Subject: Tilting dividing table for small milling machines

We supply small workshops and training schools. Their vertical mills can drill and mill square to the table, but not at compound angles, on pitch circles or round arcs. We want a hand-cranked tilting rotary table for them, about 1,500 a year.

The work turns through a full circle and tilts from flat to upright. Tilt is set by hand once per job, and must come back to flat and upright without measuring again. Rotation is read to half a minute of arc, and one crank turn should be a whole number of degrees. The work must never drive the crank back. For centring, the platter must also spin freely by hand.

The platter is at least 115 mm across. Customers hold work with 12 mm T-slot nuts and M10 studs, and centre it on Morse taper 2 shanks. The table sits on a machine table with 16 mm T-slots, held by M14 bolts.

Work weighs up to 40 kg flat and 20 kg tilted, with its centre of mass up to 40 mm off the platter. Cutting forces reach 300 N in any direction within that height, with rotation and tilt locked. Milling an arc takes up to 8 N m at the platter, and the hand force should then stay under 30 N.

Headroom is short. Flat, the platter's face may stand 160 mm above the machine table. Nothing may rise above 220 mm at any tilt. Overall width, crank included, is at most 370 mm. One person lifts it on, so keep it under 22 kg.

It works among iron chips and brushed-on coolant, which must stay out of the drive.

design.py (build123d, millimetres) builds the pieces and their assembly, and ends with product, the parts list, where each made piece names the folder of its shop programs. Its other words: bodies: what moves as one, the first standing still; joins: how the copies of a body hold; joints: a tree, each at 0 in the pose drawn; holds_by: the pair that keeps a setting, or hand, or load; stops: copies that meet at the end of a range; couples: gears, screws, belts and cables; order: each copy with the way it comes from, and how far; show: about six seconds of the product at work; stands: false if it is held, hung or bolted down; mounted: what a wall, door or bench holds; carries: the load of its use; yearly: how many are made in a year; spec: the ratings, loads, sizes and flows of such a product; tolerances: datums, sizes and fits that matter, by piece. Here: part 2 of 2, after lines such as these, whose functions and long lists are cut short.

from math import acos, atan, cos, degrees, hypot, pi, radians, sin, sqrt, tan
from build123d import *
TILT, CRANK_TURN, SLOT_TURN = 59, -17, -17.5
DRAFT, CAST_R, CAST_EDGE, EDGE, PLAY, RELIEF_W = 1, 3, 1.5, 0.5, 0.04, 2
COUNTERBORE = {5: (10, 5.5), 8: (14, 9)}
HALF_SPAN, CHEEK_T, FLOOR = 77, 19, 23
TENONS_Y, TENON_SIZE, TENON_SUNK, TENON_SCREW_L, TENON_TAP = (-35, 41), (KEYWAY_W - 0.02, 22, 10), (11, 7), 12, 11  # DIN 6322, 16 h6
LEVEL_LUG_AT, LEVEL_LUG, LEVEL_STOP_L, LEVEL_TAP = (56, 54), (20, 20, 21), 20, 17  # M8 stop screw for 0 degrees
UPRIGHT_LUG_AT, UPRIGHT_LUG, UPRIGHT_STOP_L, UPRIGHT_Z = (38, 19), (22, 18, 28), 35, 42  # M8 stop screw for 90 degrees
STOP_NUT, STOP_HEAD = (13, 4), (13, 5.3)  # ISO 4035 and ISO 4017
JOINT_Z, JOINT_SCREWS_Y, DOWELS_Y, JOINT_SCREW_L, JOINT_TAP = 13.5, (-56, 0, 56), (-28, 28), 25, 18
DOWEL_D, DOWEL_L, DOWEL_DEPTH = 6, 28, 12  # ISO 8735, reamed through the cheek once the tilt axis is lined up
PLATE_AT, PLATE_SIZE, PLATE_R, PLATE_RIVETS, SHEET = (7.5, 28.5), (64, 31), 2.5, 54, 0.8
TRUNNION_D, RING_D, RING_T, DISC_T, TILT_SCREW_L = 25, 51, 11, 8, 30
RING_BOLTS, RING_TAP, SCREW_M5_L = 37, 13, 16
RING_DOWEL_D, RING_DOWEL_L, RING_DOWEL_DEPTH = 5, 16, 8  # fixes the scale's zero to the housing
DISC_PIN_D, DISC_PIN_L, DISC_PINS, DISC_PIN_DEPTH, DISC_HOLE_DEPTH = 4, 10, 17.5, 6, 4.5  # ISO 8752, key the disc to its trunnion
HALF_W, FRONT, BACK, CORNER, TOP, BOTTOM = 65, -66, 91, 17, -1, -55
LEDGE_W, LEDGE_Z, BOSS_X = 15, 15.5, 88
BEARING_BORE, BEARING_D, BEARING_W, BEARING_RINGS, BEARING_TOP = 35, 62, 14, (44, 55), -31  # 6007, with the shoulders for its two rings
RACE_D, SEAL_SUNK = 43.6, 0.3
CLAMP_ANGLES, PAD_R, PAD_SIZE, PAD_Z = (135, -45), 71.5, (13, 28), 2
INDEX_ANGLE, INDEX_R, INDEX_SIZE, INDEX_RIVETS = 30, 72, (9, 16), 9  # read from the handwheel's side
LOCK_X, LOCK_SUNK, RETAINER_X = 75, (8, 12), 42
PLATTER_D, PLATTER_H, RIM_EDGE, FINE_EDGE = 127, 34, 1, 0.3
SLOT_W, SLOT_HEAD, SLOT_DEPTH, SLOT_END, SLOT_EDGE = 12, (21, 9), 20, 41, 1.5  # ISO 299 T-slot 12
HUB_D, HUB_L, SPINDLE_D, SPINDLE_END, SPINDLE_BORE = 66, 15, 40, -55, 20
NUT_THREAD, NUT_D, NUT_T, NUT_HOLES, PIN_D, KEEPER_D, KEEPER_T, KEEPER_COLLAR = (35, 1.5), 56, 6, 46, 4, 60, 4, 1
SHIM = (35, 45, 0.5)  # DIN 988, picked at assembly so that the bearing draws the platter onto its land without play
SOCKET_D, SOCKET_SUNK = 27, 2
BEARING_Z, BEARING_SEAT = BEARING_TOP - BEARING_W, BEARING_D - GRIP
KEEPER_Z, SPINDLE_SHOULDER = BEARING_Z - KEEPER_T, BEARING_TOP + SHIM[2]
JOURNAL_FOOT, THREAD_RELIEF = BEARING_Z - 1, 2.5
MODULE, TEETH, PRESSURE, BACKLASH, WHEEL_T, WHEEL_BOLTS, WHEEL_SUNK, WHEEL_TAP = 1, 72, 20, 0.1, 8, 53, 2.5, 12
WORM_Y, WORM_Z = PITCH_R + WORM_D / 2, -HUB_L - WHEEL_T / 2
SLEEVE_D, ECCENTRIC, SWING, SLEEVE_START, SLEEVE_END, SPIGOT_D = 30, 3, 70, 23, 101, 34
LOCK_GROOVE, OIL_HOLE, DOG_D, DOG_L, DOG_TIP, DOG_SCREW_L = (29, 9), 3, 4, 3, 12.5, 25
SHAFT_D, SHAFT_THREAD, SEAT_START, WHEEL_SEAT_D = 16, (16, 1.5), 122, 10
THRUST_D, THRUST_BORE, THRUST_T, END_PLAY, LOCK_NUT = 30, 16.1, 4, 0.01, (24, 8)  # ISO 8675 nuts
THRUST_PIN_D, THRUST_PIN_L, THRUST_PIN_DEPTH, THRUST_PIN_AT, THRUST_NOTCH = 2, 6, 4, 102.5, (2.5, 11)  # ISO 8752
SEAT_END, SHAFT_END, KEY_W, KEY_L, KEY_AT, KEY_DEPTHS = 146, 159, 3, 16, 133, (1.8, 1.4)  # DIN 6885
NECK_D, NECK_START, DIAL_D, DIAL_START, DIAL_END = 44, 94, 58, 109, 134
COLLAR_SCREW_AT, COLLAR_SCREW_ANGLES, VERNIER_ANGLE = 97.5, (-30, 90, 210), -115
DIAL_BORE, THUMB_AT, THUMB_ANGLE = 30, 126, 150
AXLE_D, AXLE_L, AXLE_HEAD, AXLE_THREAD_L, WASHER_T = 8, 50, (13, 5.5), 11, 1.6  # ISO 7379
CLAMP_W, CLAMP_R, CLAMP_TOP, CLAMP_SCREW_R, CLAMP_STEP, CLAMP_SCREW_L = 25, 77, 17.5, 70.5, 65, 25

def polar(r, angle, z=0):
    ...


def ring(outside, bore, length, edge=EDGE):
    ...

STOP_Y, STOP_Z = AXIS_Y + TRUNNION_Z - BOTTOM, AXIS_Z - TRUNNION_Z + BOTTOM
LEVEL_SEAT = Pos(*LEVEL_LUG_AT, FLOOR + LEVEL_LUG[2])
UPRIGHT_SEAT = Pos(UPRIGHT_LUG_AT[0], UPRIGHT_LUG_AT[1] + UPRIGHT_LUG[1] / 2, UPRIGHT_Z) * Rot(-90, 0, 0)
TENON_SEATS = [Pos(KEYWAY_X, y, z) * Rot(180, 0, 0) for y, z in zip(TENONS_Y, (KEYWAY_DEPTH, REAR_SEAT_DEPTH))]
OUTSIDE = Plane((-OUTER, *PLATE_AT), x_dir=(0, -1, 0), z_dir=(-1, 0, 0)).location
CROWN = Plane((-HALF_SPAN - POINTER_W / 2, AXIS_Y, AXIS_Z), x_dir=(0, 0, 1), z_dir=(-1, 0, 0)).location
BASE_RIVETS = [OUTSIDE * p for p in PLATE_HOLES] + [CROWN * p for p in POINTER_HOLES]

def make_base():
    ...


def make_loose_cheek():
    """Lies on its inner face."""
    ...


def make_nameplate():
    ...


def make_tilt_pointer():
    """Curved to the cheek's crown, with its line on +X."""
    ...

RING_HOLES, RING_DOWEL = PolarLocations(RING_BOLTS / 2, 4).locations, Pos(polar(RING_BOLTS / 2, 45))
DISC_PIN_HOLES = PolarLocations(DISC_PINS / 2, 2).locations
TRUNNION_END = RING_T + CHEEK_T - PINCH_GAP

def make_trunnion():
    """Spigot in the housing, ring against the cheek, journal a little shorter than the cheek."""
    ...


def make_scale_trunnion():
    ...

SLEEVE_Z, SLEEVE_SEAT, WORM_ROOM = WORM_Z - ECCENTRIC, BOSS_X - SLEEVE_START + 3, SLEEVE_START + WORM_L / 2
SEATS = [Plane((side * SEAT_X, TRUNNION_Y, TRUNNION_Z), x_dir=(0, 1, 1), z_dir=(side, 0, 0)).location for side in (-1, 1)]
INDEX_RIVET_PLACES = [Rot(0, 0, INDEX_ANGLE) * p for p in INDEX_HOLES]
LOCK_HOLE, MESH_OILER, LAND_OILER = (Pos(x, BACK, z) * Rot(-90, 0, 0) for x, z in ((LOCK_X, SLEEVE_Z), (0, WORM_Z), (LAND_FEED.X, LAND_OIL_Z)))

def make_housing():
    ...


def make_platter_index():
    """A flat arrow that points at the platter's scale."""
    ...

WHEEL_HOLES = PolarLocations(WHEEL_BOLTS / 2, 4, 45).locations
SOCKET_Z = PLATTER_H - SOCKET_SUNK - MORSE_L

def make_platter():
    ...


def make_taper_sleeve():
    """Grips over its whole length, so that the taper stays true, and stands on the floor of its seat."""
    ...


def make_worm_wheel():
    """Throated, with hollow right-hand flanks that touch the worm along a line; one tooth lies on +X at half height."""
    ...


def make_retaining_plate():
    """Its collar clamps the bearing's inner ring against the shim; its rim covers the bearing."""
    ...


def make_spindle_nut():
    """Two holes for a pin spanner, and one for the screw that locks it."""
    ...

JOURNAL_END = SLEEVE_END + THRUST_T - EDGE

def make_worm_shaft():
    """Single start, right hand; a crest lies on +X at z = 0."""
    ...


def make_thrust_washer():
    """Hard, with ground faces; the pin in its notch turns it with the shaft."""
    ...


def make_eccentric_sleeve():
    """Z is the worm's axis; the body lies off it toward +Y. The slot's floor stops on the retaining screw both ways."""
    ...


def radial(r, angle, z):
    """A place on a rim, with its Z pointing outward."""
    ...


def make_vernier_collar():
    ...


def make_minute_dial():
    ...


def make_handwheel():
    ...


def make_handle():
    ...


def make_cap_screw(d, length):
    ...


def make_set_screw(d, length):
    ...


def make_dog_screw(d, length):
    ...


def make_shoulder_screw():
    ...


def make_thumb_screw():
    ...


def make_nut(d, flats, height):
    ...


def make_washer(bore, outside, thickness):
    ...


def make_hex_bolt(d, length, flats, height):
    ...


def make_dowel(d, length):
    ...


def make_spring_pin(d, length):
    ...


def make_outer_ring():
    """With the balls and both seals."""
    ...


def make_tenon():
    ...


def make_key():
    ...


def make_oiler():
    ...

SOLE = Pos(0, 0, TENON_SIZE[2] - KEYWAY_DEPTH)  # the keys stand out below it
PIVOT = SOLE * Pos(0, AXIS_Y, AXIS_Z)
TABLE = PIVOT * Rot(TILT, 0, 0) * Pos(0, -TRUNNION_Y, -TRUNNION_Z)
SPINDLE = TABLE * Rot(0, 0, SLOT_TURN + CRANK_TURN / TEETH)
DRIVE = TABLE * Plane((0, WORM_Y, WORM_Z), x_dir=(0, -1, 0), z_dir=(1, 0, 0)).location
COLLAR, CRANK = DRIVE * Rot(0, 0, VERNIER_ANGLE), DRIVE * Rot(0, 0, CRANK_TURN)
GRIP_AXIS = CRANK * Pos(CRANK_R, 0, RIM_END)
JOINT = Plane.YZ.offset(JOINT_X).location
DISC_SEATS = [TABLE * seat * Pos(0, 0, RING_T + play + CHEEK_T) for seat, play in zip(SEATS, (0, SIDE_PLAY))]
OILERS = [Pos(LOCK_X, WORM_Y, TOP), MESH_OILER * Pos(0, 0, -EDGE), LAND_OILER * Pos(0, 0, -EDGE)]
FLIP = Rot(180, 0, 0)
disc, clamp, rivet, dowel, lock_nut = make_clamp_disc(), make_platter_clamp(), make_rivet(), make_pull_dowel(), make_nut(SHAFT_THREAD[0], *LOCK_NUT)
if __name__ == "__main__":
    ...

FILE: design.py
    m5, m6, m8, m10 = (make_cap_screw(d, length) for d, length in ((5, SCREW_M5_L), (6, CLAMP_SCREW_L), (8, JOINT_SCREW_L), (10, TILT_SCREW_L)))
    assembly = Compound(children=[
        SOLE * make_base(),  # Base-1
        SOLE * JOINT * make_loose_cheek(),  # Loose cheek-1
        *[SOLE * JOINT * Pos(y, JOINT_Z, CHEEK_T - COUNTERBORE[8][1]) * m8 for y in JOINT_SCREWS_Y],  # Cheek screw
        *[SOLE * JOINT * Pos(y, JOINT_Z, -DOWEL_DEPTH) * dowel for y in DOWELS_Y],  # Dowel
        *[SOLE * seat * make_tenon() for seat in TENON_SEATS],  # Locating key
        *[SOLE * seat * Pos(0, 0, TENON_SIZE[2] - TENON_SUNK[1]) * make_cap_screw(6, TENON_SCREW_L) for seat in TENON_SEATS],  # Key screw
        SOLE * Pos(*LEVEL_LUG_AT, STOP_Z - STOP_HEAD[1]) * make_hex_bolt(8, LEVEL_STOP_L, *STOP_HEAD),  # Level stop-1
        SOLE * Pos(UPRIGHT_LUG_AT[0], STOP_Y + UPRIGHT_STOP_L, UPRIGHT_Z) * Rot(-90, 0, 0) * make_set_screw(8, UPRIGHT_STOP_L),  # Upright stop-1
        *[SOLE * seat * make_nut(8, *STOP_NUT) for seat in (LEVEL_SEAT, UPRIGHT_SEAT)],  # Stop nut
        SOLE * OUTSIDE * make_nameplate(),  # Nameplate-1
        SOLE * CROWN * make_tilt_pointer(),  # Tilt pointer-1
        *[p * Pos(0, 0, SHEET) * rivet for p in [SOLE * q for q in BASE_RIVETS] + [TABLE * q for q in INDEX_RIVET_PLACES]],  # Drive rivet
        TABLE * make_housing(),  # Housing-1
        TABLE * SEATS[0] * make_scale_trunnion(),  # Scale trunnion-1
        TABLE * SEATS[1] * make_trunnion(),  # Trunnion-1
        *[TABLE * seat * p * Pos(0, 0, RING_T - COUNTERBORE[5][1]) * m5 for seat in SEATS for p in RING_HOLES],  # Trunnion screw
        *[TABLE * seat * RING_DOWEL * Pos(0, 0, -RING_DOWEL_DEPTH) * make_dowel(RING_DOWEL_D, RING_DOWEL_L) for seat in SEATS],  # Trunnion dowel
        *[TABLE * seat * p * Pos(0, 0, TRUNNION_END - DISC_PIN_DEPTH) * make_spring_pin(DISC_PIN_D, DISC_PIN_L) for seat in SEATS for p in DISC_PIN_HOLES],  # Disc pin
        *[seat * disc for seat in DISC_SEATS],  # Clamp disc
        *[seat * Pos(0, 0, DISC_T) * m10 for seat in DISC_SEATS],  # Tilt screw
        *[TABLE * Rot(0, 0, a) * clamp for a in CLAMP_ANGLES],  # Platter clamp
        *[TABLE * Pos(polar(CLAMP_SCREW_R, a, CLAMP_TOP)) * m6 for a in CLAMP_ANGLES],  # Clamp screw
        TABLE * Rot(0, 0, INDEX_ANGLE) * make_platter_index(),  # Platter index-1
        *[TABLE * place * make_oiler() for place in OILERS],  # Oiler
        TABLE * Pos(LOCK_X, WORM_Y + LOCK_GROOVE[0] / 2 + DOG_SCREW_L, SLEEVE_Z) * Rot(-90, 0, 0) * make_dog_screw(6, DOG_SCREW_L),  # Sleeve lock screw-1
        TABLE * Pos(RETAINER_X, WORM_Y, SLEEVE_Z - DOG_TIP - DOG_SCREW_L) * FLIP * make_dog_screw(6, DOG_SCREW_L),  # Retaining screw-1
        TABLE * Pos(RETAINER_X, WORM_Y, BOTTOM) * FLIP * make_nut(6, 10, 3),  # Retaining screw nut-1
        SPINDLE * make_platter(),  # Platter-1
        SPINDLE * Pos(0, 0, SOCKET_Z) * make_taper_sleeve(),  # Taper sleeve-1
        SPINDLE * Pos(0, 0, -HUB_L - WHEEL_T) * make_worm_wheel(),  # Worm wheel-1
        *[SPINDLE * p * Pos(0, 0, WHEEL_SUNK - HUB_L - WHEEL_T) * FLIP * m5 for p in WHEEL_HOLES],  # Wheel screw
        SPINDLE * Pos(0, 0, BEARING_TOP) * make_washer(*SHIM),  # Spindle shim-1
        TABLE * Pos(0, 0, BEARING_Z) * make_outer_ring(),  # Bearing outer ring-1
        SPINDLE * Pos(0, 0, BEARING_Z) * ring(RACE_D, BEARING_BORE, BEARING_W),  # Bearing inner ring-1
        SPINDLE * Pos(0, 0, KEEPER_Z) * make_retaining_plate(),  # Retaining plate-1
        SPINDLE * Pos(0, 0, KEEPER_Z - NUT_T) * make_spindle_nut(),  # Spindle nut-1
        SPINDLE * Pos(NUT_HOLES / 2, 0, KEEPER_Z - 6) * FLIP * make_set_screw(4, 6),  # Nut lock screw-1
        DRIVE * make_eccentric_sleeve(),  # Eccentric sleeve-1
        COLLAR * Pos(0, 0, NECK_START) * make_vernier_collar(),  # Vernier collar-1
        *[COLLAR * radial((SPIGOT_D - PLAY) / 2 + 4, a, COLLAR_SCREW_AT) * make_set_screw(4, 4) for a in COLLAR_SCREW_ANGLES],  # Collar screw
        CRANK * make_worm_shaft(),  # Worm shaft-1
        CRANK * radial(SHAFT_D / 2 - THRUST_PIN_DEPTH, 0, THRUST_PIN_AT) * make_spring_pin(THRUST_PIN_D, THRUST_PIN_L),  # Thrust pin-1
        CRANK * Pos(0, 0, SLEEVE_END + END_PLAY) * make_thrust_washer(),  # Thrust washer-1
        *[CRANK * Pos(0, 0, SLEEVE_END + END_PLAY + THRUST_T + LOCK_NUT[1] * k) * lock_nut for k in range(2)],  # Lock nut
        CRANK * Pos(WHEEL_SEAT_D / 2 - KEY_DEPTHS[0], 0, KEY_AT) * make_key(),  # Key-1
        CRANK * Pos(0, 0, DIAL_START) * make_minute_dial(),  # Minute dial-1
        CRANK * radial((DIAL_BORE - PLAY) / 2 + 16, THUMB_ANGLE, THUMB_AT) * make_thumb_screw(),  # Dial screw-1
        CRANK * Pos(0, 0, SEAT_START) * make_handwheel(),  # Handwheel-1
        CRANK * Pos(0, 0, SEAT_END) * make_washer(8.4, 16, WASHER_T),  # Handwheel washer-1
        CRANK * Pos(0, 0, SEAT_END + WASHER_T) * make_nut(8, 13, 9.2),  # Handwheel nut-1
        GRIP_AXIS * make_washer(6.4, 12, WASHER_T),  # Handle washer-1
        GRIP_AXIS * Pos(0, 0, WASHER_T) * make_shoulder_screw(),  # Handle axle-1
        GRIP_AXIS * Pos(0, 0, WASHER_T + 0.15) * make_handle(),  # Handle-1
    ])


def copies(name, *numbers):
    return [f"{name}-{n}" for n in numbers]


def made(name, material, finish, **more):
    return {name: {"folder": name.lower().replace(" ", "_"), "material": material, "finish": finish, **more}}


def thread(male, d, pitch, start, end):
    return {"threads": [{"male": male, "d": d, "pitch": pitch, "from": [0, 0, start], "to": [0, 0, end]}]}


def axis_of(place):
    return {"at": list(place.position), "axis": list(place.z_axis.direction)}


def put(names, place, way=1, travel=40, **more):
    """An assembly step along the Z of a place."""
    return {"put": names if isinstance(names, list) else [names], "from": list(place.z_axis.direction * way), "travel": travel, **more}


IRON, STEEL, PAINT, CHROME, BLACK = "cast iron", "free-cutting steel 11SMnPb30", "black paint", "satin chrome", "blackened steel"
LEFT, RIGHT = (TABLE * seat for seat in SEATS)
ECCENTRIC_AXIS = axis_of(DRIVE * Pos(0, ECCENTRIC, BOSS_X))

product = {
    "name": "Tilting rotary table",
    "yearly": 1500,
    "pieces": {
        **made("Base", IRON, PAINT), **made("Loose cheek", IRON, PAINT),
        **made("Housing", IRON, PAINT, threads=[
            {"male": False, "d": 6, "pitch": 1, "from": [RETAINER_X, WORM_Y, BOTTOM], "to": [RETAINER_X, WORM_Y, SLEEVE_Z - SLEEVE_D / 2]},
            {"male": False, "d": 6, "pitch": 1, "from": [LOCK_X, BACK - LOCK_SUNK[1], SLEEVE_Z], "to": [LOCK_X, WORM_Y + SLEEVE_D / 2, SLEEVE_Z]}]),
        **made("Nameplate", "aluminium 5052-H32", "aluminium"),
        **made("Tilt pointer", "stainless steel 304", "stainless steel"), **made("Platter index", "stainless steel 304", "stainless steel"),
        **made("Scale trunnion", "steel C45", CHROME), **made("Trunnion", "steel C45", CHROME),
        **made("Clamp disc", "steel C45", CHROME), **made("Platter clamp", "steel C45", CHROME),
        **made("Platter", IRON, "bright steel", **thread(True, *NUT_THREAD, SPINDLE_END, JOURNAL_FOOT - THREAD_RELIEF)),
        **made("Taper sleeve", "bearing steel 100Cr6", "bright steel"),
        **made("Worm wheel", "bronze CuAl10", "bronze"),
        **made("Retaining plate", STEEL, BLACK), **made("Spindle nut", STEEL, BLACK, **thread(False, *NUT_THREAD, 0, NUT_T)),
        # Nitrided, not carburised: the flanks keep their cut form without a thread grinder
        **made("Worm shaft", "nitriding steel 31CrMoV9", "steel", **thread(True, *SHAFT_THREAD, JOURNAL_END + THREAD_RELIEF, SEAT_START)),
        **made("Thrust washer", "bearing steel 100Cr6", "bright steel"),
        **made("Eccentric sleeve", IRON, "bright steel"),
        **made("Vernier collar", STEEL, CHROME), **made("Minute dial", STEEL, CHROME),
        **made("Handwheel", STEEL, CHROME), **made("Handle", STEEL, CHROME),
        "Cheek screw": {"bought": f"ISO4762 M8x{JOINT_SCREW_L}", "finish": BLACK},
        "Dowel": {"bought": f"ISO 8735 dowel pin {DOWEL_D} x {DOWEL_L} with M4 extracting thread", "material": "steel", "finish": "steel"},
        "Locating key": {"bought": "DIN 6322 slot tenon 16 h6 x 10 x 22", "material": "steel", "finish": BLACK},
        "Key screw": {"bought": f"ISO4762 M6x{TENON_SCREW_L}", "finish": BLACK},
        "Level stop": {"bought": f"ISO4017 M8x{LEVEL_STOP_L}", "finish": BLACK},
        "Upright stop": {"bought": f"ISO4026 M8x{UPRIGHT_STOP_L}", "finish": BLACK},
        "Stop nut": {"bought": "ISO4035 M8", "finish": BLACK},
        "Drive rivet": {"bought": "ISO 8746 grooved drive rivet 2.5 x 6, round head", "material": "steel", "finish": "zinc steel"},
        "Trunnion screw": {"bought": f"ISO4762 M5x{SCREW_M5_L}", "finish": BLACK},
        "Trunnion dowel": {"bought": f"ISO2338 {RING_DOWEL_D}x{RING_DOWEL_L}"},
        "Disc pin": {"bought": f"ISO 8752 spring pin {DISC_PIN_D} x {DISC_PIN_L}", "material": "steel", "finish": BLACK},
        "Tilt screw": {"bought": f"ISO4762 M10x{TILT_SCREW_L}", "finish": BLACK},
        "Clamp screw": {"bought": f"ISO4762 M6x{CLAMP_SCREW_L}", "finish": BLACK},
        "Oiler": {"bought": "DIN 3410 F ball oiler 5 x 5.5", "material": "brass", "finish": "brass"},
        "Sleeve lock screw": {"bought": f"set screw M6 x {DOG_SCREW_L} with brass tip", "material": "steel", "finish": BLACK, **thread(True, 6, 1, 0, DOG_L - DOG_SCREW_L)},
        "Retaining screw": {"bought": f"ISO 4028 dog point set screw M6 x {DOG_SCREW_L}", "material": "steel", "finish": BLACK, **thread(True, 6, 1, 0, DOG_L - DOG_SCREW_L)},
        "Retaining screw nut": {"bought": "ISO4035 M6", "finish": BLACK},
        "Wheel screw": {"bought": f"ISO4762 M5x{SCREW_M5_L}", "finish": BLACK},
        "Spindle shim": {"bought": "DIN 988 shim ring 35 x 45 x 0.5", "material": "steel", "finish": "steel"},
        "Bearing outer ring": {"bought": "BEARING 6007"}, "Bearing inner ring": {"bought": "BEARING 6007"},  # sealed and greased (2RS)
        "Nut lock screw": {"bought": "ISO4026 M4x6", "finish": BLACK},
        "Collar screw": {"bought": "ISO4026 M4x4", "finish": BLACK},
        "Thrust pin": {"bought": f"ISO 8752 spring pin {THRUST_PIN_D} x {THRUST_PIN_L}", "material": "steel", "finish": BLACK},
        "Lock nut": {"bought": "ISO 8675 thin hexagon nut M16 x 1.5", "material": "steel", "finish": "zinc steel", **thread(False, *SHAFT_THREAD, 0, LOCK_NUT[1])},
        "Key": {"bought": f"DIN 6885 A parallel key 3 x 3 x {KEY_L}", "material": "steel", "finish": "steel"},
        "Dial screw": {"bought": "DIN 653 knurled thumb screw M4 x 16", "material": "steel", "finish": "zinc steel", **thread(True, 4, 0.7, 0, -16)},
        "Handwheel washer": {"bought": "ISO7089 M8"},
        "Handwheel nut": {"bought": "ISO7040 M8"},
        "Handle washer": {"bought": "ISO7089 M6", "finish": BLACK},
        "Handle axle": {"bought": "ISO 7379 shoulder screw 8 x 50, M6", "material": "steel", "finish": BLACK, **thread(True, 6, 1, 0, -AXLE_THREAD_L)},
    },
    "bodies": {
        "base": ["Base-1"],
        "housing": ["Housing-1", "Scale trunnion-1", "Trunnion-1", *copies("Trunnion screw", *range(1, 9)), *copies("Clamp disc", 1, 2), *copies("Tilt screw", 1, 2),
                    *copies("Platter clamp", 1, 2), *copies("Clamp screw", 1, 2), "Platter index-1", *copies("Drive rivet", 5, 6), *copies("Oiler", 1, 2, 3),
                    *copies("Trunnion dowel", 1, 2), *copies("Disc pin", 1, 2, 3, 4), "Bearing outer ring-1", "Sleeve lock screw-1", "Retaining screw-1", "Retaining screw nut-1"],
        "platter": ["Platter-1", "Taper sleeve-1", "Worm wheel-1", *copies("Wheel screw", 1, 2, 3, 4),
                    "Spindle shim-1", "Bearing inner ring-1", "Retaining plate-1", "Spindle nut-1", "Nut lock screw-1"],
        "sleeve": ["Eccentric sleeve-1", "Vernier collar-1", *copies("Collar screw", 1, 2, 3)],
        "worm": ["Worm shaft-1", "Thrust pin-1", "Thrust washer-1", *copies("Lock nut", 1, 2), "Key-1", "Handwheel-1",
                 "Handwheel washer-1", "Handwheel nut-1", "Handle washer-1", "Handle axle-1"],
        "dial": ["Minute dial-1", "Dial screw-1"],
        "handle": ["Handle-1"],
    },
    # The dowels are m6 in H7, a light drive fit on both sides, and the spring pins grip in the discs too
    "joins": [*[[name, "Platter-1", "press"] for name in ("Taper sleeve-1", "Worm wheel-1", "Bearing inner ring-1")],
              *[[name, "Base-1", "press"] for name in copies("Dowel", 1, 2) + copies("Drive rivet", 1, 2, 3, 4)],
              *[[name, "Housing-1", "press"] for name in ["Bearing outer ring-1", *copies("Oiler", 1, 2, 3), *copies("Trunnion dowel", 1, 2), *copies("Drive rivet", 5, 6)]],
              *[[name, "Scale trunnion-1", "press"] for name in copies("Disc pin", 1, 2)], *[[name, "Trunnion-1", "press"] for name in copies("Disc pin", 3, 4)],
              ["Thrust pin-1", "Worm shaft-1", "press"]],
    "joints": [
        # Both discs clamp the tilt (15 N m on each screw) and both clamps the platter (10 N m); one of each pair is named
        {"name": "tilt", "type": "hinge", "on": "base", "moves": "housing", **axis_of(RIGHT), "range": [-TILT, 90 - TILT], "holds_by": ["Clamp disc-1", "Base-1"]},
        {"name": "rotate", "type": "hinge", "on": "housing", "moves": "platter", **axis_of(TABLE), "holds_by": ["Platter clamp-1", "Platter-1"]},
        {"name": "disengage", "type": "hinge", "on": "housing", "moves": "sleeve", **ECCENTRIC_AXIS, "range": [-SWING, 0], "holds_by": ["Sleeve lock screw-1", "Eccentric sleeve-1"]},
        {"name": "crank", "type": "hinge", "on": "sleeve", "moves": "worm", **axis_of(DRIVE * Pos(0, 0, BOSS_X))},
        {"name": "zero", "type": "hinge", "on": "worm", "moves": "dial", **axis_of(DRIVE * Pos(0, 0, THUMB_AT)), "holds_by": ["Dial screw-1", "Handwheel-1"]},
        {"name": "grip", "type": "hinge", "on": "worm", "moves": "handle", **axis_of(GRIP_AXIS)},
    ],
    "stops": [{"joint": "tilt", "at": at, "between": ["Housing-1", stop]} for at, stop in ((-TILT, "Level stop-1"), (90 - TILT, "Upright stop-1"))]
    + [{"joint": "disengage", "at": at, "between": ["Eccentric sleeve-1", "Retaining screw-1"]} for at in (-SWING, 0)],
    # The worm drives only while it is swung in; swung out, the platter turns freely by hand
    "couples": [{"follows": "rotate", "drive": "crank", "ratio": 1 / TEETH, "between": ["Worm wheel-1", "Worm shaft-1"]}],
    "order": [
        {"group": "platter", "steps": [
            {"put": ["Platter-1"]}, put("Taper sleeve-1", TABLE, travel=70), put("Worm wheel-1", TABLE, -1, 50), put(copies("Wheel screw", 1, 2, 3, 4), TABLE, -1)]},
        {"group": "drive", "steps": [
            {"put": ["Eccentric sleeve-1"]}, put("Worm shaft-1", DRIVE, -1, 140), put("Thrust pin-1", CRANK * radial(0, 0, 0)), put("Thrust washer-1", DRIVE, travel=60),
            put("Lock nut-1", DRIVE, travel=60), put("Lock nut-2", DRIVE, travel=60), put("Vernier collar-1", DRIVE, travel=70),
            *[put(f"Collar screw-{n}", COLLAR * radial(0, a, 0)) for n, a in enumerate(COLLAR_SCREW_ANGLES, 1)],
            put("Key-1", CRANK * radial(0, 0, 0)), put("Minute dial-1", DRIVE, travel=60),
            put("Handwheel-1", DRIVE, travel=50), put("Handwheel washer-1", DRIVE), put("Handwheel nut-1", DRIVE),
            put("Dial screw-1", CRANK * radial(0, THUMB_ANGLE, 0)), put("Handle washer-1", DRIVE), put("Handle-1", DRIVE), put("Handle axle-1", DRIVE, travel=80)]},
        {"group": "head", "steps": [
            {"put": ["Housing-1"]}, put(["Oiler-1", "Platter index-1"], TABLE), put(copies("Drive rivet", 5, 6), TABLE), put(copies("Oiler", 2, 3), TABLE * MESH_OILER),
            put("Trunnion dowel-1", LEFT), put("Scale trunnion-1", LEFT), put(copies("Trunnion screw", 1, 2, 3, 4) + copies("Disc pin", 1, 2), LEFT),
            put("Trunnion dowel-2", RIGHT), put("Trunnion-1", RIGHT), put(copies("Trunnion screw", 5, 6, 7, 8) + copies("Disc pin", 3, 4), RIGHT),
            put("@platter", TABLE, travel=80), put("Spindle shim-1", TABLE, -1), put(["Bearing outer ring-1", "Bearing inner ring-1"], TABLE, -1),
            put("Retaining plate-1", TABLE, -1), put("Spindle nut-1", TABLE, -1), put("Nut lock screw-1", TABLE, -1),
            put("@drive", DRIVE, travel=120, turn={**ECCENTRIC_AXIS, "angle": -SWING}),
            put("Retaining screw-1", TABLE, -1), put("Retaining screw nut-1", TABLE, -1), put("Sleeve lock screw-1", TABLE * radial(0, 90, 0)),
            *[{"put": [f"Platter clamp-{n}"], "path": [list((TABLE * radial(0, a, 0)).z_axis.direction * 7), list(TABLE.z_axis.direction * 40)]} for n, a in enumerate(CLAMP_ANGLES, 1)],
            put(copies("Clamp screw", 1, 2), TABLE)]},
        {"put": ["Base-1"]}, put("Nameplate-1", LEFT), put(copies("Drive rivet", 1, 2), LEFT),
        put("Stop nut-1", LEVEL_SEAT), put("Level stop-1", LEVEL_SEAT), put("Upright stop-1", UPRIGHT_SEAT), put("Stop nut-2", UPRIGHT_SEAT),
        put("@head", RIGHT, travel=200, turn={**axis_of(RIGHT), "angle": -40}), {"put": ["Loose cheek-1"], "path": [[26, 0, 0], [0, -180, 0]]},
        put(copies("Cheek screw", 1, 2, 3), RIGHT), put(copies("Dowel", 1, 2), RIGHT),
        put("Clamp disc-1", LEFT), put("Tilt screw-1", LEFT), put("Clamp disc-2", RIGHT), put("Tilt screw-2", RIGHT),
        # The stops are set with a dial gauge on the platter; the pointer is then zeroed in the play of its holes and riveted
        put("Tilt pointer-1", PIVOT), put("Drive rivet-3", BASE_RIVETS[2]), put("Drive rivet-4", BASE_RIVETS[3]),
        put(copies("Locating key", 1, 2), TENON_SEATS[0]), put(copies("Key screw", 1, 2), TENON_SEATS[0]),
    ],
    "show": [
        {"move": {"tilt": -TILT}, "seconds": 1.2}, {"move": {"crank": 2160}, "seconds": 3, "steady": True},
        {"move": {"tilt": 90 - TILT}, "seconds": 1.4}, {"move": {"tilt": 0}, "seconds": 0.8},
    ],
    "carries": [{"on": ["Platter-1"], "newtons": 500}],
    "stands": False,  # it is bolted to a machine's table, with its keys in a T-slot
    "mounted": ["Base-1"],
    # The cheek's two dowel holes are drilled and reamed through cheek and base at once, with both trunnion bores on a mandrel
    "tolerances": {"together": [["Base", "Loose cheek"]]},
    "spec": {
        "grams": 18230,
        "mates": [["Taper sleeve-1", "MT2 socket", *axis_of(TABLE * Pos(0, 0, PLATTER_H - SOCKET_SUNK)).values()],
                  ["Platter-1", "T-slot 12", *axis_of(SPINDLE * Pos(SLOT_END + SLOT_W / 2, 0, PLATTER_H)).values()]],
        "work": [{"drive": "crank", "by": "hand", "out": "rotate", "travel": 360 / TEETH, "newtons": 10000}],  # 10 N m at the platter
        "loads": [{"on": "Platter-1", "newtons": 500, "way": list(-TABLE.z_axis.direction), "at": list((TABLE * Pos(polar(SLOT_END, 45, PLATTER_H))).position)}],
    },
}
